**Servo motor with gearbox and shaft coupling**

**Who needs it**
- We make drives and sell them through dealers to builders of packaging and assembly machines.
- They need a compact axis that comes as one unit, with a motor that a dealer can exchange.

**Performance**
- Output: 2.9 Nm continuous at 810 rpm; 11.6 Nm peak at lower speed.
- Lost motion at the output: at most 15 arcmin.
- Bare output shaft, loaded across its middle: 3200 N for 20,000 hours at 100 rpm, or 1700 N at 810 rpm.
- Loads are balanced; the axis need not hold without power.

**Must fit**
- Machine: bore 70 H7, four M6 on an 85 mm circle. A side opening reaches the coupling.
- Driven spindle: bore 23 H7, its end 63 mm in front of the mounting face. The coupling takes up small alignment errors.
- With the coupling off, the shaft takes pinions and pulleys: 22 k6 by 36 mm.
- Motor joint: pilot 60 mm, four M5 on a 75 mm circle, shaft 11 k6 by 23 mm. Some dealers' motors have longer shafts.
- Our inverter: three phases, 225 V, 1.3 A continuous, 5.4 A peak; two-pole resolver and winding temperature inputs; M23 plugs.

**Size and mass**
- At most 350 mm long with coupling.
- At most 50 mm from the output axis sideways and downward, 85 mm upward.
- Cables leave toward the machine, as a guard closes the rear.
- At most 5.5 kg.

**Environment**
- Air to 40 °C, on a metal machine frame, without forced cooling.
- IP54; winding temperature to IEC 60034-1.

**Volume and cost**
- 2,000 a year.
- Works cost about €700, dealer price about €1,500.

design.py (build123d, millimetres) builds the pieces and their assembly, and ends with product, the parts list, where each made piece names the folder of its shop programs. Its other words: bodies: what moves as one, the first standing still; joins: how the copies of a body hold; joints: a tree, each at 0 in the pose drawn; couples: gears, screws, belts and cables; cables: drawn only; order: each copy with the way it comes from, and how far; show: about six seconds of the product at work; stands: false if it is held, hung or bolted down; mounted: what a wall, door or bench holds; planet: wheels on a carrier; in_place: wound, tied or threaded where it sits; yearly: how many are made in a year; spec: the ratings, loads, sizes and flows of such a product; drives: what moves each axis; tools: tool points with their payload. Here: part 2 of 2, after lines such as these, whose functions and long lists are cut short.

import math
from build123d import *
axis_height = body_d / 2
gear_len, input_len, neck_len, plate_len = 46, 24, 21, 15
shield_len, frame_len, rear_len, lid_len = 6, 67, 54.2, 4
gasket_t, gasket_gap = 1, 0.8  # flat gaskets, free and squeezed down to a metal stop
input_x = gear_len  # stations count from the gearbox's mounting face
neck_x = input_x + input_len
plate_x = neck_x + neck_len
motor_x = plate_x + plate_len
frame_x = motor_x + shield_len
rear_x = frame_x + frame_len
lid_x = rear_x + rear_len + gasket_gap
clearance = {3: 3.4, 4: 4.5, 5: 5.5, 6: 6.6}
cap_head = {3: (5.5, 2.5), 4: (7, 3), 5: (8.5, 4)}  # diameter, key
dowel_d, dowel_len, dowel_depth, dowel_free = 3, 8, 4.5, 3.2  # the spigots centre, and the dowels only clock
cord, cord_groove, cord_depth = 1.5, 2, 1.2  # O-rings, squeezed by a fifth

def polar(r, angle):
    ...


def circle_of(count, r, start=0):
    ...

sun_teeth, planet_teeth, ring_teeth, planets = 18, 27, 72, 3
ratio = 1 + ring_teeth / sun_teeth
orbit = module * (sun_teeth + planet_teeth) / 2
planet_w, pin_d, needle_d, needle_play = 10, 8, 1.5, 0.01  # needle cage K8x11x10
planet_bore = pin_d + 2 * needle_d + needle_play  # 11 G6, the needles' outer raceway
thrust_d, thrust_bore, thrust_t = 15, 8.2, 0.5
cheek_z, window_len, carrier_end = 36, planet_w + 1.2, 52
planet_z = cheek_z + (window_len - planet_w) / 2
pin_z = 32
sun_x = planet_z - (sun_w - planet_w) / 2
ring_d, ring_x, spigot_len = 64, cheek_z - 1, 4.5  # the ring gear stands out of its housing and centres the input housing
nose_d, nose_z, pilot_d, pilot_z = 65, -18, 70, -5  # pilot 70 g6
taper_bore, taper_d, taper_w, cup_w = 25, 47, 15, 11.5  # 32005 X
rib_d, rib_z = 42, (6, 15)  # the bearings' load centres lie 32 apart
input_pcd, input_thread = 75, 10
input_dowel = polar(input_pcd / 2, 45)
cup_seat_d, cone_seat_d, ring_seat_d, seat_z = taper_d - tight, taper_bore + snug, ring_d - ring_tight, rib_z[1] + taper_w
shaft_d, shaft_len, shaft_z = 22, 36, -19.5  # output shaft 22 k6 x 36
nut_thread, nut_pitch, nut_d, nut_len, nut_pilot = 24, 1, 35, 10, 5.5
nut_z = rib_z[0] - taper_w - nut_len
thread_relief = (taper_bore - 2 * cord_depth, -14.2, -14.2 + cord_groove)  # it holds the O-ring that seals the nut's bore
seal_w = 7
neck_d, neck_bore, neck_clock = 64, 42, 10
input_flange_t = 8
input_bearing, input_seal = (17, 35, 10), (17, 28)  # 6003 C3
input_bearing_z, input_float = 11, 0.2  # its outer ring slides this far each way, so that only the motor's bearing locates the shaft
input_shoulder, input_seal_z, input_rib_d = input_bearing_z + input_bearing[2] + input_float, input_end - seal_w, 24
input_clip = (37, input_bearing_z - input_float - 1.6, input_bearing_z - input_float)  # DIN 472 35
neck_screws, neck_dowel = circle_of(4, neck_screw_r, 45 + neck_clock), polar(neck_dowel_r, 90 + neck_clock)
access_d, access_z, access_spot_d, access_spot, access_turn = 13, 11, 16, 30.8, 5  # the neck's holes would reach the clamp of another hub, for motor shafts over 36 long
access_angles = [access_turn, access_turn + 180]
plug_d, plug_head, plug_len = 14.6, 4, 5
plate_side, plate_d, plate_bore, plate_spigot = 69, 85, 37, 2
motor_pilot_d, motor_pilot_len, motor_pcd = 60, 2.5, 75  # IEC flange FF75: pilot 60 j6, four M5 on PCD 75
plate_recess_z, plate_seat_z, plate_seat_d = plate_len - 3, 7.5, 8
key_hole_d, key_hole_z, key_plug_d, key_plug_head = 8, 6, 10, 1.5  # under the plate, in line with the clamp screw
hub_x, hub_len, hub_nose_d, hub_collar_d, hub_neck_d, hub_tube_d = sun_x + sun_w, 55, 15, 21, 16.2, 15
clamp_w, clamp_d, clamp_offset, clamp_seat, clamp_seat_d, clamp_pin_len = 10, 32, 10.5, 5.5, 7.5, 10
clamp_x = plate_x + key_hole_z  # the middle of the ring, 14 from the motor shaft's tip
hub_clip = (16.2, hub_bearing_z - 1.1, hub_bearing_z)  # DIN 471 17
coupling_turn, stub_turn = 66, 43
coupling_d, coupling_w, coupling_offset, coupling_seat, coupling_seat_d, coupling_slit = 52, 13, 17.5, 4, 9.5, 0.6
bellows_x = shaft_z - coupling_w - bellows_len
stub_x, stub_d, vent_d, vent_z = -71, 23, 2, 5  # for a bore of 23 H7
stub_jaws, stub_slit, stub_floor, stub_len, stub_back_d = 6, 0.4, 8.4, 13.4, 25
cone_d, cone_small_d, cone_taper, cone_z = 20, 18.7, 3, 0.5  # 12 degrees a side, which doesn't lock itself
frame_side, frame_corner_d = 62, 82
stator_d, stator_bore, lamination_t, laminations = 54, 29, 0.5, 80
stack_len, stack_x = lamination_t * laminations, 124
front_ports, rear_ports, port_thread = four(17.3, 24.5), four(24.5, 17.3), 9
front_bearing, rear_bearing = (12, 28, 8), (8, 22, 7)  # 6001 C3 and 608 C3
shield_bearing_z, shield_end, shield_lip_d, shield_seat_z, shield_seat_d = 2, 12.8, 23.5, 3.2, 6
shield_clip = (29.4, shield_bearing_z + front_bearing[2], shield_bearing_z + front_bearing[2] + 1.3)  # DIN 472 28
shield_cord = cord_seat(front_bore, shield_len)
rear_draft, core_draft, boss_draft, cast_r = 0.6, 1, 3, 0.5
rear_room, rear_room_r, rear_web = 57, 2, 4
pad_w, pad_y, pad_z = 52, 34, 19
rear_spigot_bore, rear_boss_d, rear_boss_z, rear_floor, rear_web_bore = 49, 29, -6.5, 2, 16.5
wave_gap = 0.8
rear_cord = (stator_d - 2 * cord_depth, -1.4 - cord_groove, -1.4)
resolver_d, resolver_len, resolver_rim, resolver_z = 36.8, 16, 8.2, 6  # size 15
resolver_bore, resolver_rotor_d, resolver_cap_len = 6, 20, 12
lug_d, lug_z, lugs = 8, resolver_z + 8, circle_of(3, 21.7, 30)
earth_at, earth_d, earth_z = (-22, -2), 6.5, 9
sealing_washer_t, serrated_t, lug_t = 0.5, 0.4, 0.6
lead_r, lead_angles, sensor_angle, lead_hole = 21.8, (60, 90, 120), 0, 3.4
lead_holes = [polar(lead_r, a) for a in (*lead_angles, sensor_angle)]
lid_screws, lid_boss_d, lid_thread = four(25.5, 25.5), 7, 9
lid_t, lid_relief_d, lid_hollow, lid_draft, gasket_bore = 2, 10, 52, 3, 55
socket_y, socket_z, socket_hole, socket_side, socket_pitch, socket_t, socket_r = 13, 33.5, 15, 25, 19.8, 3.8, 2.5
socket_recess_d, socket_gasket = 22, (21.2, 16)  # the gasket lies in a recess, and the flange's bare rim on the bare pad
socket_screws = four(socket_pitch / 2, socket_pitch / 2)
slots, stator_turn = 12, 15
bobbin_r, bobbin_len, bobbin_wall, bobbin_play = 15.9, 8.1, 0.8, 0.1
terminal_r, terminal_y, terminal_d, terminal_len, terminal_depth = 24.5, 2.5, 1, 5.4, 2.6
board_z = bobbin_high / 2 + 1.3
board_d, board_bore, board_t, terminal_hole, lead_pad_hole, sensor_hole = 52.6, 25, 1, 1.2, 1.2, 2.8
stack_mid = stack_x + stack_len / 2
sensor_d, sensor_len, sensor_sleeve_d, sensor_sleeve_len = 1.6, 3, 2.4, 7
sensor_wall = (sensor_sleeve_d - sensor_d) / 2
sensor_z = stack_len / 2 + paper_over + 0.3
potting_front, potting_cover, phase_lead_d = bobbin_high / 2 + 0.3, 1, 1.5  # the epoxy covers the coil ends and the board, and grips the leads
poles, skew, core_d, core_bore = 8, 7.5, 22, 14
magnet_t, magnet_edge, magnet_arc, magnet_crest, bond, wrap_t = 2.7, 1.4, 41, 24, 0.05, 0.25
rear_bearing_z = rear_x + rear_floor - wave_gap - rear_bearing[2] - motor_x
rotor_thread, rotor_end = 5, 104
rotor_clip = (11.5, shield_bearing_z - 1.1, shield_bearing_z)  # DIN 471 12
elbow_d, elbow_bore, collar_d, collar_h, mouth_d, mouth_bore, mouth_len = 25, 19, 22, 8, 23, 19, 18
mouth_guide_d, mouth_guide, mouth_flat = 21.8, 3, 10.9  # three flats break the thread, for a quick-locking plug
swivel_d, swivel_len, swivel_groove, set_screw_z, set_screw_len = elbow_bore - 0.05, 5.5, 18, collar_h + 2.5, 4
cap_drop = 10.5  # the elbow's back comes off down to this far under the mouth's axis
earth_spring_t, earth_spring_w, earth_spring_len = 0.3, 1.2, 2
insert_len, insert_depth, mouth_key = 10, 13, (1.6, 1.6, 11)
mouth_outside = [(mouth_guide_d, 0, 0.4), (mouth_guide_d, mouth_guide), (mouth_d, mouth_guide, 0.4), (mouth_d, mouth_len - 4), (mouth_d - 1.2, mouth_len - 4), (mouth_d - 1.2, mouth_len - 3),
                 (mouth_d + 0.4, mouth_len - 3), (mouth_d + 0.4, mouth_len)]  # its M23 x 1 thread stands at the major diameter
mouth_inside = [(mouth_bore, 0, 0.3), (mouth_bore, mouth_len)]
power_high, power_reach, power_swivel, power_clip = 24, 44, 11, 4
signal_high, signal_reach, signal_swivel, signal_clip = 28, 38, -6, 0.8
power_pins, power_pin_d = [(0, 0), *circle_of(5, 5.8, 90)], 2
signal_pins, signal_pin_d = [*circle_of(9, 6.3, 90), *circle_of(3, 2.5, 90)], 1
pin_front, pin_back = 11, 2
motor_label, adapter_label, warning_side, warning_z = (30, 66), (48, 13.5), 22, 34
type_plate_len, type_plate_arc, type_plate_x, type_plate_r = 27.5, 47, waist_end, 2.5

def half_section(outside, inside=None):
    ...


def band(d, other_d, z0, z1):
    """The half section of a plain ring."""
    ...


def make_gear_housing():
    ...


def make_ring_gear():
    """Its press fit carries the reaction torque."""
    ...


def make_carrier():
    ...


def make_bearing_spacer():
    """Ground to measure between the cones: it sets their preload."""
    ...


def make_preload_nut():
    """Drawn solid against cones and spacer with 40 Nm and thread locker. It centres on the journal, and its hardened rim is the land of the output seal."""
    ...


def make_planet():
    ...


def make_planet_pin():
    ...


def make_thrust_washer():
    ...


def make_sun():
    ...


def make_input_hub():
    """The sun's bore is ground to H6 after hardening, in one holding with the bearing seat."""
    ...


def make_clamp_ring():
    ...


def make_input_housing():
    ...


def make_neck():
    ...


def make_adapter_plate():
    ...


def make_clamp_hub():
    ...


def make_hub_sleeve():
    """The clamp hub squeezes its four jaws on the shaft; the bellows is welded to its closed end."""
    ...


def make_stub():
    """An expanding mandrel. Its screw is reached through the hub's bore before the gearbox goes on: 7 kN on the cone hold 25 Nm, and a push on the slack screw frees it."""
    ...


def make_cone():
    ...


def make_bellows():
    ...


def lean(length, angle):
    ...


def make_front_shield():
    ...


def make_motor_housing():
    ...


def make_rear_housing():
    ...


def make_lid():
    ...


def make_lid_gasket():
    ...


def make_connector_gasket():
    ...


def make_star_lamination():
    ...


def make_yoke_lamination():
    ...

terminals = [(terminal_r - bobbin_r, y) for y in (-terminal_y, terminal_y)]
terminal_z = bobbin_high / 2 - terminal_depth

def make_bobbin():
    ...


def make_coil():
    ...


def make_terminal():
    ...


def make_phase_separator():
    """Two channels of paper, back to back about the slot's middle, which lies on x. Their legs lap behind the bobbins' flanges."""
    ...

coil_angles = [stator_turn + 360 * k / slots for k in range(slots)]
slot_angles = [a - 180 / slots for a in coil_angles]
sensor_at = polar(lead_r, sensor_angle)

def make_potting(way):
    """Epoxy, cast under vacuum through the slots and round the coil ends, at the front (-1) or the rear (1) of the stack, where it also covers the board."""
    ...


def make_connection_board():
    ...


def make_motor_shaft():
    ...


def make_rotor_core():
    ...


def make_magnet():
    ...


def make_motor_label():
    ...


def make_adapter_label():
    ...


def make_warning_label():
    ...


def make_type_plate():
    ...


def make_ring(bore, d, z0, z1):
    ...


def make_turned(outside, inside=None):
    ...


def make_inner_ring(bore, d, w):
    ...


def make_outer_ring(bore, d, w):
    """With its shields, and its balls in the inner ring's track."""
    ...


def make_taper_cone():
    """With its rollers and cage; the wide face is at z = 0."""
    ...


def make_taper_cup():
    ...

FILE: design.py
def make_shaft_seal(bore, d):
    """Its back is at z = 0; its rubber rim presses in the bore, and the dust lip and the main lip on the shaft."""
    return make_turned([(d + 0.2, 0, 0.4), (d + 0.2, seal_w, 0.5)], [(bore, 0), (bore, 0.5), (bore + 1.6, 1.5), (bore + 1.6, 3.5), (bore - 0.3, 5), (bore + 1.2, 6), (bore + 3.6, 6), (bore + 3.6, 2), (d - 3, 2), (d - 3, seal_w)])


def make_circlip(bore, d, t):
    with BuildPart() as clip:
        revolve(band(bore, d, 0, t), Axis.Z, 335)
    return clip.part


def make_o_ring(bore):
    with BuildPart() as ring:
        Torus((bore + cord) / 2, cord / 2)
    return ring.part


def make_screw(size, length, head, key, key_z):
    with BuildPart() as screw:
        revolve(half_section([(size, -length, 0.12 * size), *head]), Axis.Z)
        with BuildSketch(Plane.XY.offset(key_z)):
            RegularPolygon(key / 2, 6, major_radius=False)
        extrude(amount=size, mode=Mode.SUBTRACT)
    return screw.part


def make_cap_screw(size, length):
    d, key = cap_head[size]
    return make_screw(size, length, [(size, 0), (d, 0), (d, size, size / 10)], key, 0.45 * size)


def make_lid_screw():
    return make_screw(4, 10, [(4, 0), (7.6, 0), (7.6, 0.5), (6.4, 1.5), (4, 2.2)], 2.5, 0.9)


def make_set_screw():
    """Its top face is at z = 0."""
    return make_screw(3, set_screw_len, [(3, 0)], 1.5, -1.6)


def make_lock_nut():
    with BuildPart() as nut:
        with BuildSketch():
            RegularPolygon(4, 6, major_radius=False)
        extrude(amount=6.2)
        revolve(half_section([(9.3, 0, 0.5), (9.3, 4.7, 0.5), (7.5, 4.7), (7.5, 6.2, 0.5)], [(rotor_thread, 0), (rotor_thread, 6.2)]), Axis.Z, mode=Mode.INTERSECT)
    return nut.part


def make_plug(hole, head_d, head):
    barbs = [p for z in (-plug_len, -plug_len / 2) for p in ((hole - 0.4, z), (hole + 0.6, z + 1.5), (hole - 0.4, z + 1.5))]
    return make_turned([*barbs, (hole, 0), (head_d, 0), (head_d, head, 0.8)], [(hole - 2.4, -plug_len), (hole - 2.4, head - 1.2), (0, head - 1.2), (0, head)])


def make_sensor_sleeve():
    return make_turned([(sensor_sleeve_d, 0), (sensor_sleeve_d, sensor_sleeve_len)], [(0, 0), (0, sensor_wall), (sensor_d, sensor_wall), (sensor_d, sensor_sleeve_len)])


def make_resolver_stator():
    """The rotary transformer, then the sine and cosine stack between its coil ends."""
    gap = resolver_rotor_d + 0.6
    return make_turned([(resolver_d, 0, 0.4), (resolver_d, resolver_rim), (resolver_d - 3.4, resolver_rim), (resolver_d - 3.4, resolver_len, 0.3)],
                       [(gap, 0), (gap, 5), (gap + 6, 5), (gap + 6, 6.5), (gap + 2, 6.5), (gap + 2, 9), (gap, 9), (gap, 13), (gap + 2, 13), (gap + 2, resolver_len)])


def make_resolver_rotor():
    d = resolver_rotor_d
    return make_turned([(d, 0), (d, 5), (d - 7, 5), (d - 7, 6.5), (d - 2, 6.5), (d - 2, 9), (d, 9), (d, 13), (d - 2, 13), (d - 2, 15.5), (d - 8, 15.5), (d - 8, resolver_len)],
                       [(resolver_bore, 0, 0.3), (resolver_bore, resolver_len, 0.3)])


def make_resolver_cap():
    """It plugs into the back of the stator, at z = 0, and keeps the leads off the turning nut."""
    d = resolver_rotor_d + 2.6
    return make_turned([(d, -2, 0.4), (d, 0), (d + 2, 0), (d + 2, 1), (d, 1), (d, resolver_cap_len, 1)], [(d - 2.4, -2), (d - 2.4, resolver_cap_len - 1.2), (0, resolver_cap_len - 1.2), (0, resolver_cap_len)])


def make_lead_bush():
    return make_turned([(lead_hole - 0.4, -rear_web - 1.5), (lead_hole + 0.8, -rear_web), (lead_hole + 0.2, -rear_web), (lead_hole + 0.2, 0), (5.2, 0), (5.2, 1)], [(2.2, -rear_web - 1.5), (2.2, 1)])


def make_earth_lug():
    with BuildPart() as lug:
        with BuildSketch():
            Circle(3)
            Rectangle(2.6, 6, align=(Align.CENTER, Align.MAX))
            Circle(1.6, mode=Mode.SUBTRACT)
        extrude(amount=lug_t)
        with Locations((0, -5)):
            Cylinder(1.3, 6, align=(Align.CENTER, Align.CENTER, Align.MIN))
    return lug.part


def make_connector_flange():
    with BuildPart() as flange:
        with BuildSketch():
            RectangleRounded(socket_side, socket_side, socket_r)
            with Locations(*socket_screws):
                Circle(clearance[3] / 2, mode=Mode.SUBTRACT)
        extrude(amount=socket_t)
        revolve(half_section([(collar_d, 0), (collar_d, collar_h), (swivel_d, collar_h), (swivel_d, collar_h + swivel_len, 0.4)]), Axis.Z)
        revolve(band(swivel_groove, collar_d, set_screw_z - 1.6, set_screw_z + 1.6), Axis.Z, mode=Mode.SUBTRACT)
        revolve(band(0, socket_recess_d, 0, gasket_gap), Axis.Z, mode=Mode.SUBTRACT)
        Hole(socket_hole / 2)
    return flange.part


def elbow_shell(high, reach, clip):
    """A mitred elbow that swivels on its flange, with its mouth toward -x."""
    with BuildPart() as elbow:
        with BuildLine() as path:
            Polyline((0, 0, collar_h), (0, 0, high), (mouth_len - reach, 0, high))
        for d, mode in ((elbow_d, Mode.ADD), (elbow_bore, Mode.SUBTRACT)):
            with BuildSketch(Plane.XY.offset(collar_h)):
                Circle(d / 2)
            sweep(path=path.line, transition=Transition.RIGHT, mode=mode)
        split(bisect_by=Plane((elbow_d / 2 - clip, 0, high + elbow_d / 2), z_dir=(1, 0, 1)), keep=Keep.BOTTOM)
    return elbow.part


def make_elbow(high, reach, clip):
    """Open at the back, where the wired insert goes in. A set screw locks it in the flange's groove."""
    with BuildPart() as elbow:
        add(elbow_shell(high, reach, clip))
        with Locations((0, 0, high - cap_drop)):
            Box(elbow_d, 2 * elbow_d, 2 * elbow_d, align=(Align.MIN, Align.CENTER, Align.MIN), mode=Mode.SUBTRACT)
        with BuildSketch(Plane.YZ):
            with Locations((0, set_screw_z)):
                Circle(3 / 2)
        extrude(amount=elbow_d, mode=Mode.SUBTRACT)
    return elbow.part


def make_elbow_cap(high, reach, clip):
    """It latches on the elbow over a seal; its catches and the swivel's O-ring aren't drawn"""
    with BuildPart() as cap:
        add(elbow_shell(high, reach, clip))
        with Locations((0, 0, high - cap_drop)):
            Box(elbow_d, 2 * elbow_d, 2 * elbow_d, align=(Align.MIN, Align.CENTER, Align.MIN), mode=Mode.INTERSECT)
    return cap.part


def make_earth_spring():
    """Behind the power insert, it bonds the earth contact to the shell, between the two free contacts."""
    with BuildPart() as spring:
        with BuildSketch():
            Circle(power_pin_d / 2 + 0.7)
            Rectangle(earth_spring_w, elbow_bore / 2, align=(Align.CENTER, Align.MAX))
            Circle(power_pin_d / 2, mode=Mode.SUBTRACT)
        extrude(amount=earth_spring_t)
        with Locations((0, -elbow_bore / 2)):
            Box(earth_spring_w, earth_spring_t, earth_spring_len, align=(Align.CENTER, Align.MIN, Align.MIN))
    return spring.part


def make_connector_mouth():
    with BuildPart() as mouth:
        revolve(half_section(mouth_outside, mouth_inside), Axis.Z)
        with BuildSketch():
            with PolarLocations(mouth_flat, 3, 30):
                Rectangle(mouth_d, mouth_d, align=(Align.MIN, Align.CENTER))
        extrude(amount=mouth_len - 4, mode=Mode.SUBTRACT)
        with Locations((0, mouth_bore / 2, insert_depth)):  # the key that clocks the plug
            Box(*mouth_key, align=(Align.CENTER, Align.CENTER, Align.MAX))
    return mouth.part


def make_insert(pins, d):
    with BuildPart() as insert:
        with BuildSketch():
            Circle(mouth_bore / 2)
            with Locations(*pins):
                Circle(d / 2, mode=Mode.SUBTRACT)
        extrude(amount=insert_len)
    return insert.part


def make_contact(d):
    return make_turned([(d, -pin_front, d / 4), (d, insert_len + pin_back)])


# ================================================================ places
def on_axis(x, turn=0, at=(0, 0), flip=False):
    """A piece's place at station x: turned about the main axis, moved across it, and flipped end for end."""
    return Location((x, 0, axis_height)) * Plane.YZ.location * Rot(0, 0, turn) * Pos(*at) * Rot(180 * flip, 0, 0)


def on_pad(y, swivel=0):
    return Location((rear_x + socket_z, y, axis_height + pad_y), (0, 0, swivel))


power_place, signal_place = on_pad(-socket_y, power_swivel), on_pad(socket_y, signal_swivel)
power_mouth = power_place * Pos(-power_reach, 0, power_high) * Plane.YZ.location
signal_mouth = signal_place * Pos(-signal_reach, 0, signal_high) * Plane.YZ.location
planet_angles = [360 * k / planets for k in range(planets)]
board_x = stack_mid + board_z
clamp_place = on_axis(clamp_x, flip=True)  # the screw's head looks down at the key hole

if __name__ == "__main__":
    planet, planet_pin, thrust_washer, needle_cage = make_planet(), make_planet_pin(), make_thrust_washer(), make_ring(pin_d + needle_play, planet_bore, 0, planet_w)
    taper_cone, taper_cup, dowel, plug = make_taper_cone(), make_taper_cup(), make_turned([(dowel_d, 0, 0.3), (dowel_d, dowel_len, 0.3)]), make_plug(access_d, plug_d, plug_head)
    star, yoke, bobbin, coil, magnet = make_star_lamination(), make_yoke_lamination(), make_bobbin(), make_coil(), make_magnet()
    m5x16, m4x35, m3x10, m3x8, m3x6, lid_screw = make_cap_screw(5, 16), make_cap_screw(4, 35), make_cap_screw(3, 10), make_cap_screw(3, 8), make_cap_screw(3, 6), make_lid_screw()
    clamp_washer, flange, gasket, mouth = make_ring(3.2, 9, 0, 0.8), make_connector_flange(), make_connector_gasket(), make_connector_mouth()
    bush, power_pin, signal_pin = make_lead_bush(), make_contact(power_pin_d), make_contact(signal_pin_d)
    sealing_washer, terminal, separator, set_screw = make_ring(3.2, 5.5, 0, sealing_washer_t), make_terminal(), make_phase_separator(), make_set_screw()
    wrap_bore = core_d + 2 * (bond + magnet_t)
    assembly = Compound(children=[
        on_axis(0) * make_gear_housing(),  # Gear housing-1
        on_axis(ring_x) * make_ring_gear(),  # Ring gear-1
        on_axis(0) * make_carrier(),  # Carrier-1
        on_axis(rib_z[0] - taper_w) * taper_cone,  # Output bearing cone-1
        on_axis(seat_z, flip=True) * taper_cone,  # Output bearing cone-2
        on_axis(rib_z[0] - taper_w) * taper_cup,  # Output bearing cup-1
        on_axis(seat_z, flip=True) * taper_cup,  # Output bearing cup-2
        on_axis(rib_z[0]) * make_bearing_spacer(),  # Bearing spacer-1
        on_axis(thread_relief[1] + cord_groove / 2) * make_o_ring(22),  # Nut O-ring-1
        on_axis(nut_z) * make_preload_nut(),  # Preload nut-1
        on_axis(nose_z + 0.5) * make_shaft_seal(nut_d, taper_d),  # Output seal-1
        *[on_axis(planet_z, a, (orbit, 0)) * planet for a in planet_angles],  # Planet
        *[on_axis(planet_z, a, (orbit, 0)) * needle_cage for a in planet_angles],  # Needle cage
        *[on_axis(pin_z, a, (orbit, 0)) * planet_pin for a in planet_angles],  # Planet pin
        *[on_axis(x, a, (orbit, 0)) * thrust_washer for a in planet_angles for x in (cheek_z, cheek_z + window_len - thrust_t)],  # Thrust washer
        on_axis(sun_x) * make_sun(),  # Sun-1
        on_axis(gear_len - cord_depth / 2) * make_o_ring(65),  # Gearbox O-ring-1
        on_axis(input_x) * make_input_housing(),  # Input housing-1
        *[on_axis(input_x + input_flange_t, at=p) * m5x16 for p in circle_of(4, input_pcd / 2)],  # Housing screw
        *[on_axis(x - dowel_depth, at=p) * dowel for x, p in ((input_x, input_dowel), (neck_x, neck_dowel), (plate_x, neck_dowel))],  # Dowel
        on_axis(input_x + input_seal_z + seal_w, flip=True) * make_shaft_seal(*input_seal),  # Input seal-1
        on_axis(hub_x) * make_input_hub(),  # Input hub-1
        on_axis(input_x + input_bearing_z) * make_inner_ring(*input_bearing),  # Input bearing inner ring-1
        on_axis(input_x + input_bearing_z) * make_outer_ring(*input_bearing),  # Input bearing outer ring-1
        on_axis(hub_x + hub_clip[2] - 1) * make_circlip(hub_clip[0], 20.8, 1),  # Hub circlip-1
        on_axis(input_x + input_clip[2] - 1.5) * make_circlip(30.6, input_clip[0], 1.5),  # Input circlip-1
        clamp_place * Pos(0, 0, -clamp_w / 2) * make_clamp_ring(),  # Clamp ring-1
        clamp_place * Pos(clamp_offset, clamp_seat) * Rot(-90, 0, 0) * make_cap_screw(4, 14),  # Clamp screw-1
        clamp_place * Pos(-clamp_d / 2, 0) * Rot(0, 90, 0) * make_turned([(dowel_d, 0, 0.3), (dowel_d, clamp_pin_len, 0.3)]),  # Clamp pin-1
        on_axis(neck_x, neck_clock) * make_neck(),  # Neck-1
        *[on_axis(neck_x + access_z, neck_clock + a, (access_spot, 0)) * Rot(0, 90, 0) * plug for a in access_angles],  # Access plug
        on_axis(plate_x) * make_adapter_plate(),  # Adapter plate-1
        *[on_axis(plate_x + plate_seat_z, at=p) * m4x35 for p in neck_screws],  # Adapter screw
        on_axis(clamp_x, at=(clamp_offset, -plate_side / 2)) * Rot(90, 0, 0) * make_plug(key_hole_d, key_plug_d, key_plug_head),  # Key plug-1
        on_axis(shaft_z, coupling_turn) * make_hub_sleeve(),  # Hub sleeve-1
        on_axis(shaft_z, coupling_turn) * make_clamp_hub(),  # Clamp hub-1
        on_axis(shaft_z - coupling_w / 2, coupling_turn, (coupling_offset, coupling_seat)) * Rot(-90, 0, 0) * m5x16,  # Coupling screw-1
        on_axis(bellows_x) * make_bellows(),  # Bellows-1
        on_axis(stub_x, stub_turn) * make_stub(),  # Stub-1
        on_axis(stub_x + cone_z) * make_cone(),  # Cone-1
        on_axis(stub_x + stub_len) * make_cap_screw(5, 12),  # Cone screw-1
        on_axis(motor_x) * make_front_shield(),  # Front shield-1
        *[on_axis(frame_x, at=p) * m5x16 for p in circle_of(4, motor_pcd / 2, 45)],  # Motor screw
        *[on_axis(motor_x + shield_seat_z, at=p, flip=True) * m3x10 for p in front_ports],  # Front shield screw
        on_axis(motor_x + shield_cord[1] + cord_groove / 2) * make_o_ring(49),  # Front O-ring-1
        on_axis(motor_x + shield_bearing_z) * make_inner_ring(*front_bearing),  # Front bearing inner ring-1
        on_axis(motor_x + shield_bearing_z) * make_outer_ring(*front_bearing),  # Front bearing outer ring-1
        on_axis(motor_x + shield_clip[1]) * make_circlip(24, shield_clip[0], 1.2),  # Shield circlip-1
        on_axis(motor_x + rotor_clip[2] - 1) * make_circlip(rotor_clip[0], 15.5, 1),  # Shaft circlip-1
        on_axis(frame_x) * make_motor_housing(),  # Motor housing-1
        *[on_axis(stack_x + k * lamination_t, stator_turn) * star for k in range(laminations)],  # Star lamination
        *[on_axis(stack_x + k * lamination_t, stator_turn) * yoke for k in range(laminations)],  # Yoke lamination
        *[on_axis(stack_mid, a, (bobbin_r, 0)) * bobbin for a in coil_angles],  # Bobbin
        *[on_axis(stack_mid, a, (bobbin_r, 0)) * coil for a in coil_angles],  # Coil
        *[on_axis(stack_mid + terminal_z, a, (terminal_r, y)) * terminal for a in coil_angles for _, y in terminals],  # Coil terminal
        *[on_axis(stack_mid, a) * separator for a in slot_angles],  # Phase separator
        on_axis(stack_mid) * make_potting(-1),  # Front potting-1
        on_axis(stack_mid) * make_potting(1),  # Rear potting-1
        on_axis(board_x) * make_connection_board(),  # Connection board-1
        on_axis(stack_mid + sensor_z + sensor_wall, at=sensor_at) * make_turned([(sensor_d, 0), (sensor_d, sensor_len)]),  # Temperature sensor-1
        on_axis(stack_mid + sensor_z, at=sensor_at) * make_sensor_sleeve(),  # Sensor sleeve-1
        on_axis(motor_x) * make_motor_shaft(),  # Motor shaft-1
        on_axis(stack_x) * make_rotor_core(),  # Rotor core-1
        *[on_axis(stack_x + row * stack_len / 2, 360 * k / poles + row * skew) * magnet for row in (0, 1) for k in range(poles)],  # Magnet
        on_axis(stack_x) * make_ring(wrap_bore, wrap_bore + 2 * wrap_t, 0, stack_len),  # Rotor wrap-1
        on_axis(motor_x + rear_bearing_z) * make_inner_ring(*rear_bearing),  # Rear bearing inner ring-1
        on_axis(motor_x + rear_bearing_z) * make_outer_ring(*rear_bearing),  # Rear bearing outer ring-1
        on_axis(rear_x + rear_floor) * make_ring(17.6, 21.5, -wave_gap, 0),  # Wave washer-1
        on_axis(rear_x) * make_rear_housing(),  # Rear housing-1
        on_axis(rear_x + rear_cord[1] + cord_groove / 2) * make_o_ring(51),  # Rear O-ring-1
        *[on_axis(rear_x + rear_web, at=p) * sealing_washer for p in rear_ports],  # Sealing washer
        *[on_axis(rear_x + rear_web + sealing_washer_t, at=p) * m3x10 for p in rear_ports],  # Rear housing screw
        *[on_axis(rear_x + rear_web, at=p) * bush for p in lead_holes],  # Lead bush
        on_axis(rear_x + resolver_z) * make_resolver_stator(),  # Resolver stator-1
        on_axis(rear_x + resolver_z) * make_resolver_rotor(),  # Resolver rotor-1
        on_axis(rear_x + resolver_z + resolver_len) * make_ring(5.3, 10, 0, 1),  # Resolver washer-1
        on_axis(rear_x + resolver_z + resolver_len + 1) * make_lock_nut(),  # Resolver nut-1
        on_axis(rear_x + resolver_z + resolver_len) * make_resolver_cap(),  # Resolver cap-1
        *[on_axis(rear_x + resolver_z + resolver_rim, at=p) * clamp_washer for p in lugs],  # Clamp washer
        *[on_axis(rear_x + resolver_z + resolver_rim + 0.8, at=p) * m3x8 for p in lugs],  # Resolver screw
        on_axis(rear_x + earth_z, at=earth_at) * make_ring(3.2, 6, 0, serrated_t),  # Earth washer-1
        on_axis(rear_x + earth_z + serrated_t, at=earth_at) * make_earth_lug(),  # Earth lug-1
        on_axis(rear_x + earth_z + serrated_t + lug_t, at=earth_at) * m3x6,  # Earth screw-1
        on_axis(lid_x - (gasket_t + gasket_gap) / 2) * make_lid_gasket(),  # Lid gasket-1
        on_axis(lid_x) * make_lid(),  # Lid-1
        *[on_axis(lid_x + lid_t, at=p) * lid_screw for p in lid_screws],  # Lid screw
        *[on_pad(y) * Pos(0, 0, (gasket_gap - gasket_t) / 2) * gasket for y in (-socket_y, socket_y)],  # Connector gasket
        *[on_pad(y) * flange for y in (-socket_y, socket_y)],  # Connector flange
        *[on_pad(y) * Pos(*p, socket_t) * m3x8 for y in (-socket_y, socket_y) for p in socket_screws],  # Connector screw
        power_place * make_elbow(power_high, power_reach, power_clip),  # Power elbow-1
        power_place * make_elbow_cap(power_high, power_reach, power_clip),  # Power cap-1
        power_mouth * mouth,  # Power mouth-1
        power_mouth * Pos(0, 0, insert_depth) * make_insert(power_pins, power_pin_d),  # Power insert-1
        *[power_mouth * Pos(*p, insert_depth) * power_pin for p in power_pins],  # Power contact
        power_mouth * Pos(0, 0, insert_depth + insert_len) * make_earth_spring(),  # Earth spring-1
        signal_place * make_elbow(signal_high, signal_reach, signal_clip),  # Signal elbow-1
        signal_place * make_elbow_cap(signal_high, signal_reach, signal_clip),  # Signal cap-1
        signal_mouth * mouth,  # Signal mouth-1
        signal_mouth * Pos(0, 0, insert_depth) * make_insert(signal_pins, signal_pin_d),  # Signal insert-1
        *[signal_mouth * Pos(*p, insert_depth) * signal_pin for p in signal_pins],  # Signal contact
        *[place * Pos(swivel_groove / 2 + set_screw_len, 0, set_screw_z) * Rot(0, 90, 0) * set_screw for place in (power_place, signal_place)],  # Elbow set screw
        on_axis(frame_x + frame_len / 2, at=(0, frame_side / 2)) * Rot(-90, 0, 0) * make_motor_label(),  # Motor label-1
        on_axis(plate_x + plate_len / 2, at=(0, plate_side / 2)) * Rot(-90, 0, 0) * make_adapter_label(),  # Adapter label-1
        on_axis(rear_x + warning_z, at=(lean(rear_len - warning_z, rear_draft) - frame_side / 2, 1)) * Rot(0, -90 - rear_draft, 0) * make_warning_label(),  # Warning label-1
        on_axis(type_plate_x, 90 - type_plate_arc / 2) * make_type_plate(),  # Type plate-1
    ])


# ================================================================ the product
def copies(piece, count, first=1):
    return [f"{piece}-{k}" for k in range(first, first + count)]


def made(name, material, finish):
    return {name: {"folder": name.lower().replace(" ", "_"), "material": material, "finish": finish}}


def bought(what, finish, *names, **more):
    return {name: {"bought": what, "finish": finish, **more} for name in names}


def put(what, way, travel):
    return {"put": [what] if isinstance(what, str) else what, "from": list(way), "travel": travel}


def outward(angle):
    return (0, *polar(1, angle))


def point(place, x=0, y=0, z=0):
    return [round(v, 2) for v in (place * Pos(x, y, z)).position]


def heading(place):
    return [round(v, 3) for v in Plane(place).z_dir]


def lead(d, colour, start, turn_at, riser, mouth, pin):
    """A lead that runs back from start, turns in under its connector, rises through the foot and ends on its contact."""
    foot = on_pad(socket_y if mouth is signal_mouth else -socket_y)
    way = [(start, rear), (turn_at, rear), (point(foot, *riser, -8), up), (point(foot, *riser, collar_h + 4), up),
           (point(mouth, *pin, insert_depth + insert_len + pin_back), [-v for v in heading(mouth)])]
    return {"d": d, "finish": colour + " plastic", "through": [["frame", at, list(along)] for at, along in way]}


front, rear, up, down = (-1, 0, 0), (1, 0, 0), (0, 0, 1), (0, 0, -1)
stars, yokes = copies("Star lamination", laminations), copies("Yoke lamination", laminations)
bobbins, coils, magnets = copies("Bobbin", slots), copies("Coil", slots), copies("Magnet", 2 * poles)
power_contacts, signal_contacts = copies("Power contact", len(power_pins)), copies("Signal contact", len(signal_pins))
coil_terminals, separators = copies("Coil terminal", 2 * slots), copies("Phase separator", slots)
connectors = (("Power", power_contacts, power_mouth), ("Signal", signal_contacts, signal_mouth))
power_unit = "M23 angled power receptacle with rear cap and earthed shell, 6 poles, 630 V 28 A, keyed"
signal_unit = "M23 angled signal receptacle with rear cap, 12 poles, 160 V 7 A, keyed"
set_screw_thread = [{"male": False, "d": 3, "pitch": 0.5, "from": [elbow_d / 2, 0, set_screw_z], "to": [elbow_bore / 2, 0, set_screw_z]}]
sensor_unit = "winding temperature sensor KTY83-110 in a double polyimide sleeve, reinforced insulation 4 kV"
resolver_unit = "brushless resolver size 15, two poles, 7 V 4 kHz, ratio 0.3"

# Supply: an inverter on 400 V mains, in its own cabinet, gives three phases of 225 V, 1.3 A rated and 5.4 A peak; it holds the fuses, and its safety input stops the axis.
# Motor: power contacts U, V, W, three leads of 0.5 mm2 to the connection board, four coils in series to a phase, star point on the board; 17.7 ohms between terminals.
# At 1.3 A the copper loses 64 W at 130 C, where it settles on a machine frame in air of 40 C; the insulation is class F.
# Earth: the power connector's middle contact, its spring to the shell, one lead to the lug on the rear housing, and on through the bare pad, spigots and screws. There is no brake: two contacts stay free.
# Resolver: excitation 7 V 4 kHz 50 mA from the inverter, sine and cosine back to it; six leads to the signal connector.
# Temperature sensor: 2 mA from the inverter's sensor input; two double-insulated leads to the signal connector.
# Each lead ends in a crimped contact, and the keyed inserts are their plugs: the leads come up through the open elbow, the contacts click into the insert outside, and it goes in from behind.
cables = [
    *[lead(phase_lead_d, colour, point(on_axis(board_x + board_t), *hole), point(on_axis(rear_x + 14), *hole), riser, power_mouth, pin)
      for colour, hole, riser, pin in zip(("black", "brown", "grey"), lead_holes, ((0, 4), (3, 0), (0, -4)), (power_pins[5], power_pins[1], power_pins[2]))],
    lead(phase_lead_d, "green", point(on_axis(rear_x + earth_z + serrated_t + 6, at=earth_at), 0, -5), point(on_axis(rear_x + earth_z + 12, at=earth_at), 0, -5), (-1, 0), power_mouth, power_pins[0]),
    *[lead(0.8, colour, point(on_axis(rear_x + resolver_z + resolver_len), *polar(14, a)), point(on_axis(rear_x + resolver_z + resolver_len + 1), *polar(14, a)), (pin[1] / 2 + 1, pin[0] / 2), signal_mouth, pin)
      for colour, a, pin in zip(("red", "black", "yellow", "blue", "white", "orange"), range(20, 56, 6), signal_pins)],
    *[lead(0.8, "white", point(on_axis(stack_mid + sensor_z + sensor_wall + sensor_len, at=sensor_at), 0, side), point(on_axis(rear_x + 14), lead_holes[3][0], side), (pin[1] / 2 + 1, pin[0] / 2), signal_mouth, pin)
      for side, pin in zip((-0.4, 0.4), signal_pins[6:])],
]

product = {
    "name": "Servo gearmotor with planetary gearbox and bellows coupling",
    "yearly": 2000,
    "pieces": {
        **made("Gear housing", "alloy steel 42CrMo4", "black paint"),
        **made("Ring gear", "alloy steel 42CrMo4", "steel"),
        **made("Carrier", "alloy steel 42CrMo4", "steel"),
        **made("Bearing spacer", "steel C45", "steel"),
        **made("Preload nut", "steel C45", "steel"),
        **made("Planet", "case-hardening steel 16MnCr5", "steel"),
        **made("Planet pin", "bearing steel 100Cr6", "steel"),
        **made("Thrust washer", "spring steel", "steel"),
        **made("Sun", "case-hardening steel 16MnCr5", "steel"),
        **made("Input hub", "alloy steel 42CrMo4", "steel"),
        **made("Clamp ring", "steel C45", "blackened steel"),
        **made("Input housing", "aluminium 6061-T6", "black paint"),
        **made("Neck", "aluminium 6061-T6", "black paint"),
        **made("Adapter plate", "aluminium 6061-T6", "black paint"),
        **made("Clamp hub", "aluminium 7075-T6", "aluminium"),
        **made("Hub sleeve", "stainless steel 304", "stainless steel"),
        **made("Stub", "structural steel S355", "steel"),
        **made("Cone", "steel C45", "blackened steel"),
        **made("Front shield", "aluminium A380", "black paint"),
        **made("Motor housing", "aluminium 6063-T6", "black paint"),
        **made("Rear housing", "aluminium A380", "black paint"),
        **made("Lid", "aluminium A380", "black paint"),
        **made("Lid gasket", "rubber FKM", "black rubber"),
        **made("Connector gasket", "rubber FKM", "black rubber"),
        **made("Star lamination", "electrical steel M400-50A", "steel"),
        **made("Yoke lamination", "electrical steel M400-50A", "steel"),
        **made("Bobbin", "PPS-GF40", "#b59a6a plastic"),
        **made("Connection board", "FR4", "green plastic"),
        **made("Motor shaft", "steel C45", "steel"),
        **made("Rotor core", "free-cutting steel 11SMnPb30", "steel"),
        **made("Motor label", "PET", "white plastic"),
        **made("Adapter label", "PET", "#b9b5a5 plastic"),
        **made("Warning label", "PET", "yellow plastic"),
        **made("Type plate", "aluminium 1050-H14", "aluminium"),
        **bought("taper roller bearing 32005 X, 25 x 47 x 15", "steel", "Output bearing cone", material="steel", grams=78),
        **bought("taper roller bearing 32005 X, 25 x 47 x 15", "steel", "Output bearing cup", material="steel", grams=36),

        **bought("needle roller cage K8x11x10", "steel", "Needle cage", material="steel", grams=2),
        **bought("BEARING 6003", "steel", "Input bearing inner ring", "Input bearing outer ring"),
        **bought("BEARING 6001", "steel", "Front bearing inner ring", "Front bearing outer ring"),
        **bought("BEARING 608", "steel", "Rear bearing inner ring", "Rear bearing outer ring"),  # all three ball bearings have C3 clearance for their tight seats, are sealed and greased for life, and each is drawn as two rings
        **bought("radial shaft seal DIN 3760 AS 35x47x7, NBR", "black rubber", "Output seal", material="rubber NBR", grams=9),
        **bought("radial shaft seal DIN 3760 AS 17x28x7, FKM", "black rubber", "Input seal", material="rubber FKM", grams=4),
        **bought("ORING 65x1.5", "black rubber", "Gearbox O-ring", material="rubber NBR"),
        **bought("ORING 22x1.5", "black rubber", "Nut O-ring", material="rubber NBR"),
        **bought("ORING 49x1.5", "black rubber", "Front O-ring", material="rubber FKM"),
        **bought("ORING 51x1.5", "black rubber", "Rear O-ring", material="rubber FKM"),
        **bought("circlip DIN 471 17x1", "blackened steel", "Hub circlip", material="spring steel", flexible=True),
        **bought("circlip DIN 471 12x1", "blackened steel", "Shaft circlip", material="spring steel", flexible=True),
        **bought("circlip DIN 472 35x1.5", "blackened steel", "Input circlip", material="spring steel", flexible=True),
        **bought("circlip DIN 472 28x1.2", "blackened steel", "Shield circlip", material="spring steel", flexible=True),
        **bought("wave spring washer for bearing 608, free height 1.6, 25 N", "blackened steel", "Wave washer", material="spring steel", grams=0.3, flexible=True),
        **bought("ISO2338 3x8", "steel", "Dowel"),
        **bought("ISO2338 3x10", "steel", "Clamp pin"),
        **bought("ISO4762 M5x16", "blackened steel", "Housing screw", "Coupling screw"),
        **bought("ISO4762 M5x16", "zinc steel", "Motor screw"),
        **bought("ISO4762 M4x35", "blackened steel", "Adapter screw"),
        **bought("ISO4762 M4x14", "blackened steel", "Clamp screw"),
        **bought("ISO4762 M3x10", "zinc steel", "Front shield screw", "Rear housing screw"),
        **bought("ISO4762 M3x8", "blackened steel", "Resolver screw", "Connector screw"),
        **bought("ISO4762 M3x6", "zinc steel", "Earth screw"),
        **bought("ISO7380 M4x10", "blackened steel", "Lid screw"),
        **bought("ISO4762 M5x12", "blackened steel", "Cone screw"),
        **bought("ISO4026 M3x4", "zinc steel", "Elbow set screw"),
        **bought("ISO7040 M5", "zinc steel", "Resolver nut"),
        **bought("ISO7089 M5", "zinc steel", "Resolver washer"),
        **bought("large washer ISO 7093 3.2x9x0.8", "zinc steel", "Clamp washer", material="steel"),
        **bought("copper sealing washer 3.2x5.5x0.5", "copper", "Sealing washer", material="copper"),
        **bought("serrated lock washer DIN 6798 A 3.2", "zinc steel", "Earth washer", material="spring steel"),
        **bought("crimp ring terminal M3, 0.5 mm2", "tin", "Earth lug", material="copper"),
        **bought("barbed grommet bush 2.2 x 3.4, silicone", "red rubber", "Lead bush", material="silicone"),
        **bought("ribbed cover plug for a 13 mm hole", "black plastic", "Access plug", material="silicone"),
        **bought("ribbed cover plug for an 8 mm hole", "black plastic", "Key plug", material="silicone"),
        **bought("hydroformed metal bellows 28 x 40, 8 convolutions, 15 Nm", "stainless steel", "Bellows", material="stainless steel 316"),
        **bought("enamelled copper winding wire 0.315, grade 2, class H, 100 turns", "copper", "Coil", material="copper", grams=7),
        **bought("tinned bronze terminal pin 1 x 5.4 for coil bobbins", "tin", "Coil terminal", material="phosphor bronze"),
        **bought("formed slot insulation of aramid paper 0.13, class H, cut to length", "#e8dfc0 plastic", "Phase separator", material="aramid paper", grams=0.15),
        **bought("filled epoxy resin for vacuum potting, class F", "#b8742c plastic", "Front potting", "Rear potting", material="epoxy resin"),
        **bought("sintered NdFeB arc magnet N42SH, coated", "nickel", "Magnet", material="neodymium magnet", grams=3.2),
        **bought("glass fibre banding tape with resin", "#3a3a30 plastic", "Rotor wrap", material="glass fibre tape", grams=1.6),
        **bought(sensor_unit, "black plastic", "Temperature sensor", material="glass", grams=0.03),
        **bought(sensor_unit, "#c77d1e plastic", "Sensor sleeve", material="polyimide"),
        **bought(resolver_unit, "steel", "Resolver stator", material="steel", grams=62),
        **bought(resolver_unit, "copper", "Resolver rotor", material="steel", grams=24),
        **bought(resolver_unit, "black plastic", "Resolver cap", material="PBT-GF30"),
        **bought("swivel flange 25 x 25 with set screw groove, for M23 angled receptacles", "black paint", "Connector flange", material="zinc"),
        **bought(power_unit, "black paint", "Power elbow", material="zinc", threads=set_screw_thread),
        **bought(power_unit, "black paint", "Power cap", material="zinc"),
        **bought(power_unit, "tin", "Earth spring", material="phosphor bronze"),
        **bought(power_unit, "nickel", "Power mouth", material="zinc"),
        **bought(power_unit, "black plastic", "Power insert", material="PA6-GF30 V0"),
        **bought(power_unit, "gold", "Power contact", material="brass"),
        **bought(signal_unit, "black paint", "Signal elbow", material="zinc", threads=set_screw_thread),
        **bought(signal_unit, "black paint", "Signal cap", material="zinc"),
        **bought(signal_unit, "nickel", "Signal mouth", material="zinc"),
        **bought(signal_unit, "black plastic", "Signal insert", material="PA6-GF30 V0"),
        **bought(signal_unit, "gold", "Signal contact", material="brass"),
    },
    "bodies": {
        "frame": ["Gear housing-1"],
        "output": ["Carrier-1", "Bearing spacer-1", "Nut O-ring-1", "Preload nut-1", *copies("Output bearing cone", 2), *copies("Planet pin", planets), *copies("Thrust washer", 2 * planets),
                   "Hub sleeve-1", "Clamp hub-1", "Coupling screw-1", "Bellows-1", "Stub-1", "Cone-1", "Cone screw-1"],
        **{f"planet {k}": [f"Planet-{k}", f"Needle cage-{k}"] for k in range(1, planets + 1)},
        "rotor": ["Motor shaft-1", "Rotor core-1", *magnets, "Rotor wrap-1", "Front bearing inner ring-1", "Rear bearing inner ring-1", "Shaft circlip-1", "Resolver rotor-1", "Resolver washer-1",
                  "Resolver nut-1", "Input hub-1", "Sun-1", "Input bearing inner ring-1", "Hub circlip-1", "Clamp ring-1", "Clamp screw-1", "Clamp pin-1"],
    },
    "joins": [
        ["Ring gear-1", "Gear housing-1", "press"],
        *[[f"Output bearing cup-{k}", "Gear housing-1", "press"] for k in (1, 2)],
        *[[f"Output bearing cone-{k}", "Carrier-1", "press"] for k in (1, 2)],
        *[[pin, "Carrier-1", "press"] for pin in copies("Planet pin", planets)],
        ["Preload nut-1", "Carrier-1", "glue"], ["Clamp screw-1", "Clamp ring-1", "glue"], ["Coupling screw-1", "Clamp hub-1", "glue"],  # thread locker
        ["Output seal-1", "Gear housing-1", "press"], ["Input seal-1", "Input housing-1", "press"],
        ["Dowel-1", "Gear housing-1", "press"], ["Dowel-2", "Input housing-1", "press"], ["Dowel-3", "Neck-1", "press"],
        ["Sun-1", "Input hub-1", "press"], ["Input bearing inner ring-1", "Input hub-1", "press"], ["Clamp pin-1", "Clamp ring-1", "press"],
        ["Clamp ring-1", "Input hub-1", "clamp"], ["Input hub-1", "Motor shaft-1", "clamp"], ["Clamp hub-1", "Hub sleeve-1", "clamp"], ["Hub sleeve-1", "Carrier-1", "clamp"],  # 12.9 screws at 4.5 and 8 Nm hold 11 and 40 Nm
        *[[plug_name, "Neck-1", "press"] for plug_name in copies("Access plug", 2)], ["Key plug-1", "Adapter plate-1", "press"],
        *[[name, "Rear housing-1", "press"] for name in copies("Lead bush", len(lead_holes))],
        ["Bellows-1", "Hub sleeve-1", "weld"], ["Bellows-1", "Stub-1", "weld"],  # laser welds, all round
        ["Front bearing inner ring-1", "Motor shaft-1", "press"], ["Rear bearing inner ring-1", "Motor shaft-1", "press"], ["Front bearing outer ring-1", "Front shield-1", "press"],
        ["Rotor core-1", "Motor shaft-1", "press"], *[[name, "Rotor core-1", "glue"] for name in magnets], *[["Rotor wrap-1", name, "glue"] for name in magnets],
        *[[a, b, "glue"] for stack in (stars, yokes) for a, b in zip(stack, stack[1:])],  # the sheet's bonding varnish is baked under pressure
        *[[a, b, "press"] for a, b in zip(stars, yokes)], *[[name, "Motor housing-1", "press"] for name in yokes],  # the housing is shrunk on hot
        *[[a, b, "linked"] for a, b in zip(coils, bobbins)],
        *[join for k, name in enumerate(coil_terminals) for join in ([bobbins[k // 2], name, "overmould"], [coils[k // 2], name, "solder"], [name, "Connection board-1", "solder"])],
        *[[name, "Rear potting-1", "glue"] for name in separators],
        ["Front potting-1", stars[0], "glue"], ["Rear potting-1", stars[-1], "glue"], ["Sensor sleeve-1", "Rear potting-1", "glue"],  # the epoxy also fills the slots and bonds to housing and board
        ["Motor label-1", "Motor housing-1", "glue"], ["Adapter label-1", "Adapter plate-1", "glue"], ["Warning label-1", "Rear housing-1", "glue"], ["Type plate-1", "Gear housing-1", "glue"],
    ],
    "joints": [
        {"name": "output", "type": "hinge", "on": "frame", "moves": "output", "at": point(on_axis(rib_z[0])), "axis": rear},
        {"name": "rotor", "type": "hinge", "on": "frame", "moves": "rotor", "at": point(on_axis(motor_x + shield_len)), "axis": rear},
        *[{"name": f"planet {k}", "type": "hinge", "on": "output", "moves": f"planet {k}", "at": point(on_axis(planet_z + planet_w / 2, a), orbit), "axis": rear} for k, a in enumerate(planet_angles, 1)],
    ],
    "couples": [
        {"follows": "rotor", "drive": "output", "ratio": ratio, "between": ["Sun-1", "Planet-1"], "planet": True},
        *[{"follows": f"planet {k}", "drive": "output", "ratio": -ring_teeth / planet_teeth, "between": [f"Planet-{k}", "Ring gear-1"], "planet": True} for k in range(1, planets + 1)],
    ],
    # With warm magnets the air gap gives 0.8 Nm at 1.3 A and 2.65 at 5.4 A. Iron, bearings and seals take 0.16 of it at 4050 rpm, and the meshes 3 %.
    "drives": [{"joint": "output", "by": ["Star lamination-1", "Magnet-1"], "rated": 2.9, "peak": 11.6, "speed": 4860, "brake": False}],
    # The gearbox is rated for 3200 N across its bare shaft for 20,000 hours at 100 rpm, and for 1700 N at 810 rpm.
    "tools": [{"on": "Carrier-1", "at": point(on_axis(shaft_z - shaft_len / 2)), "payload_kg": 326}],  # the bellows carries only torque
    "cables": cables,
    "order": [
        put("Gear housing-1", up, 100),
        put(["Output bearing cup-2", "Output bearing cone-2"], rear, 50),  # only the cups go in now: this cone comes on the carrier, and the spacer and the other cone after it
        put("Bearing spacer-1", front, 40),
        put(["Output bearing cup-1", "Output bearing cone-1"], front, 30),
        put("Ring gear-1", rear, 20),
        *[{"group": f"planet {k}", "steps": [put(f"Planet-{k}", rear, 20), put(f"Needle cage-{k}", rear, 20)]} for k in range(1, planets + 1)],
        {"group": "carrier", "steps": [
            put("Carrier-1", up, 60),
            *[step for k, a in enumerate(planet_angles, 1) for step in (put(copies("Thrust washer", 2, 2 * k - 1), outward(a), 30), put(f"@planet {k}", outward(a), 30))],
            put(copies("Planet pin", planets), rear, 30)]},
        put("@carrier", rear, 115),
        put("Nut O-ring-1", front, 50),
        put("Preload nut-1", front, 50),
        put("Output seal-1", front, 50),
        put(["Gearbox O-ring-1", "Dowel-1"], rear, 15),
        {"group": "hub", "steps": [
            put("Input hub-1", up, 30), put("Sun-1", front, 20), put(["Input bearing inner ring-1", "Input bearing outer ring-1"], front, 40), put("Hub circlip-1", front, 30)]},
        {"group": "input", "steps": [  # the seal comes last, over the hub's thin end and its lead-in
            put("Input housing-1", up, 90), put("@hub", front, 65), put("Input circlip-1", front, 30), put("Input seal-1", rear, 40), put("Dowel-2", rear, 15)]},
        put("@input", rear, 30),
        put(copies("Housing screw", 4), rear, 25),
        put("Clamp ring-1", rear, 25),
        put("Clamp pin-1", (0, -1, 0), 15),
        put("Clamp screw-1", down, 25),
        put("Neck-1", rear, 40),
        put("Dowel-3", rear, 15),
        put("Adapter plate-1", rear, 20),
        put(copies("Adapter screw", 4), rear, 45),
        {"group": "star", "steps": [put(name, rear, 5) for name in stars]},
        {"group": "yoke", "steps": [put(name, rear, 5) for name in yokes]},
        *[{"group": f"tooth coil {k}", "steps": [put(a, up, 20), put(copies("Coil terminal", 2, 2 * k - 1), rear, 10), {"put": [b], "in_place": "wound"}]}  # the terminals come moulded in
          for k, (a, b) in enumerate(zip(bobbins, coils), 1)],
        {"group": "stator", "steps": [
            put("@star", up, 60),
            *[put(f"@tooth coil {k}", outward(a), 15) for k, a in enumerate(coil_angles, 1)],
            put(separators, front, 55),
            put("@yoke", front, 50),
            put("Connection board-1", rear, 10)]},
        {"group": "shaft", "steps": [
            put("Motor shaft-1", up, 30), put("Rotor core-1", rear, 90),
            *[put(magnets[k::poles][row], outward(360 * k / poles + row * skew), 10) for row in (0, 1) for k in range(poles)],
            {"put": ["Rotor wrap-1"], "in_place": "wound"},
            put(["Rear bearing inner ring-1", "Rear bearing outer ring-1"], rear, 45)]},
        {"group": "rotor", "steps": [
            put("Front shield-1", up, 70), put(["Front bearing inner ring-1", "Front bearing outer ring-1"], rear, 20), put(["Shield circlip-1", "Front O-ring-1"], rear, 15),
            put("@shaft", rear, 45), put("Shaft circlip-1", front, 30)]},
        {"group": "rear housing", "steps": [put("Rear housing-1", up, 70), put(["Rear O-ring-1", "Wave washer-1"], front, 15), put(copies("Lead bush", len(lead_holes)), rear, 60)]},
        *[{"group": f"{name} elbow", "steps": [put(f"{name} elbow-1", up, 40), put(f"{name} mouth-1", [-v for v in heading(place)], 25)]} for name, _, place in connectors],
        *[{"group": f"{name} insert", "steps": [put(f"{name} insert-1", up, 25), put(contacts, heading(place), 25), *[put("Earth spring-1", heading(place), 10)] * (name == "Power")]}
          for name, contacts, place in connectors],
        {"group": "motor", "steps": [
            put("Motor housing-1", up, 70), put("@stator", rear, 65), put("Sensor sleeve-1", rear, 20), put("Temperature sensor-1", rear, 20),
            {"put": ["Front potting-1", "Rear potting-1"], "in_place": "poured"},
            put("@rear housing", rear, 20), put(copies("Sealing washer", 4), rear, 55), put(copies("Rear housing screw", 4), rear, 65),
            put("@rotor", front, 105), put(copies("Front shield screw", 4), front, 20),
            put(["Resolver stator-1", "Resolver rotor-1"], rear, 55), put("Resolver washer-1", rear, 40), put("Resolver nut-1", rear, 40), put("Resolver cap-1", rear, 40),
            put([*copies("Clamp washer", 3), "Earth washer-1"], rear, 50), put("Earth lug-1", rear, 50), put([*copies("Resolver screw", 3), "Earth screw-1"], rear, 55),
            put(copies("Connector gasket", 2), up, 10), put(copies("Connector flange", 2), up, 10), put(copies("Connector screw", 8), up, 25),
            *[step for k, (name, _, place) in enumerate(connectors, 1) for step in (
                put(f"@{name} elbow", up, 15), put(f"Elbow set screw-{k}", heading(place), 10), put(f"@{name} insert", heading(place), 65), put(f"{name} cap-1", heading(place), 15))],
            put("Lid gasket-1", rear, 10), put("Lid-1", rear, 10), put(copies("Lid screw", 4), rear, 15)]},
        put("@motor", rear, 30),  # it stands upright: the clamp screw is tightened through the key hole first, then a ball-end driver tightens the four screws past the rear housing
        *[{"put": [name], "path": [[20, 0, 0], [0, *way]]} for name, way in zip(copies("Motor screw", 4), circle_of(4, 30, 45))],
        *[put(name, outward(neck_clock + a), 15) for name, a in zip(copies("Access plug", 2), access_angles)],
        put("Key plug-1", down, 15),
        {"group": "coupling", "steps": [
            put("Hub sleeve-1", up, 40), put("Bellows-1", front, 10), put("Stub-1", front, 10), put("Cone-1", front, 15), put("Cone screw-1", rear, 55),
            put("Clamp hub-1", rear, 20), put("Coupling screw-1", outward(coupling_turn + 90), 35)]},
        put("@coupling", front, 45),
        put(["Type plate-1", "Adapter label-1", "Motor label-1"], up, 5),
        put("Warning label-1", (0, -1, 0), 10),
    ],
    "show": [{"move": {"output": 90}, "seconds": 1}, {"move": {"output": 180}, "seconds": 1}, {"move": {"output": -180}, "seconds": 1.5}, {"move": {"output": 720}, "seconds": 2.5, "steady": True}],
    "stands": False,
    "mounted": ["Gear housing-1"],
    "spec": {
        "grams": 4800,  # an estimate: 1.8 kg of motor, 2.8 of gearbox and 0.2 of coupling
        "volts": 225, "watts": 250, "ip": 54,
        "loads": [{"on": "Carrier-1", "newtons": 3200, "way": [0, 0, -1], "at": point(on_axis(shaft_z - shaft_len / 2))}, {"joint": "output", "newton_metres": 11.6}],
        "mates": [["Gear housing-1", "PCD 85"]],
    },
}
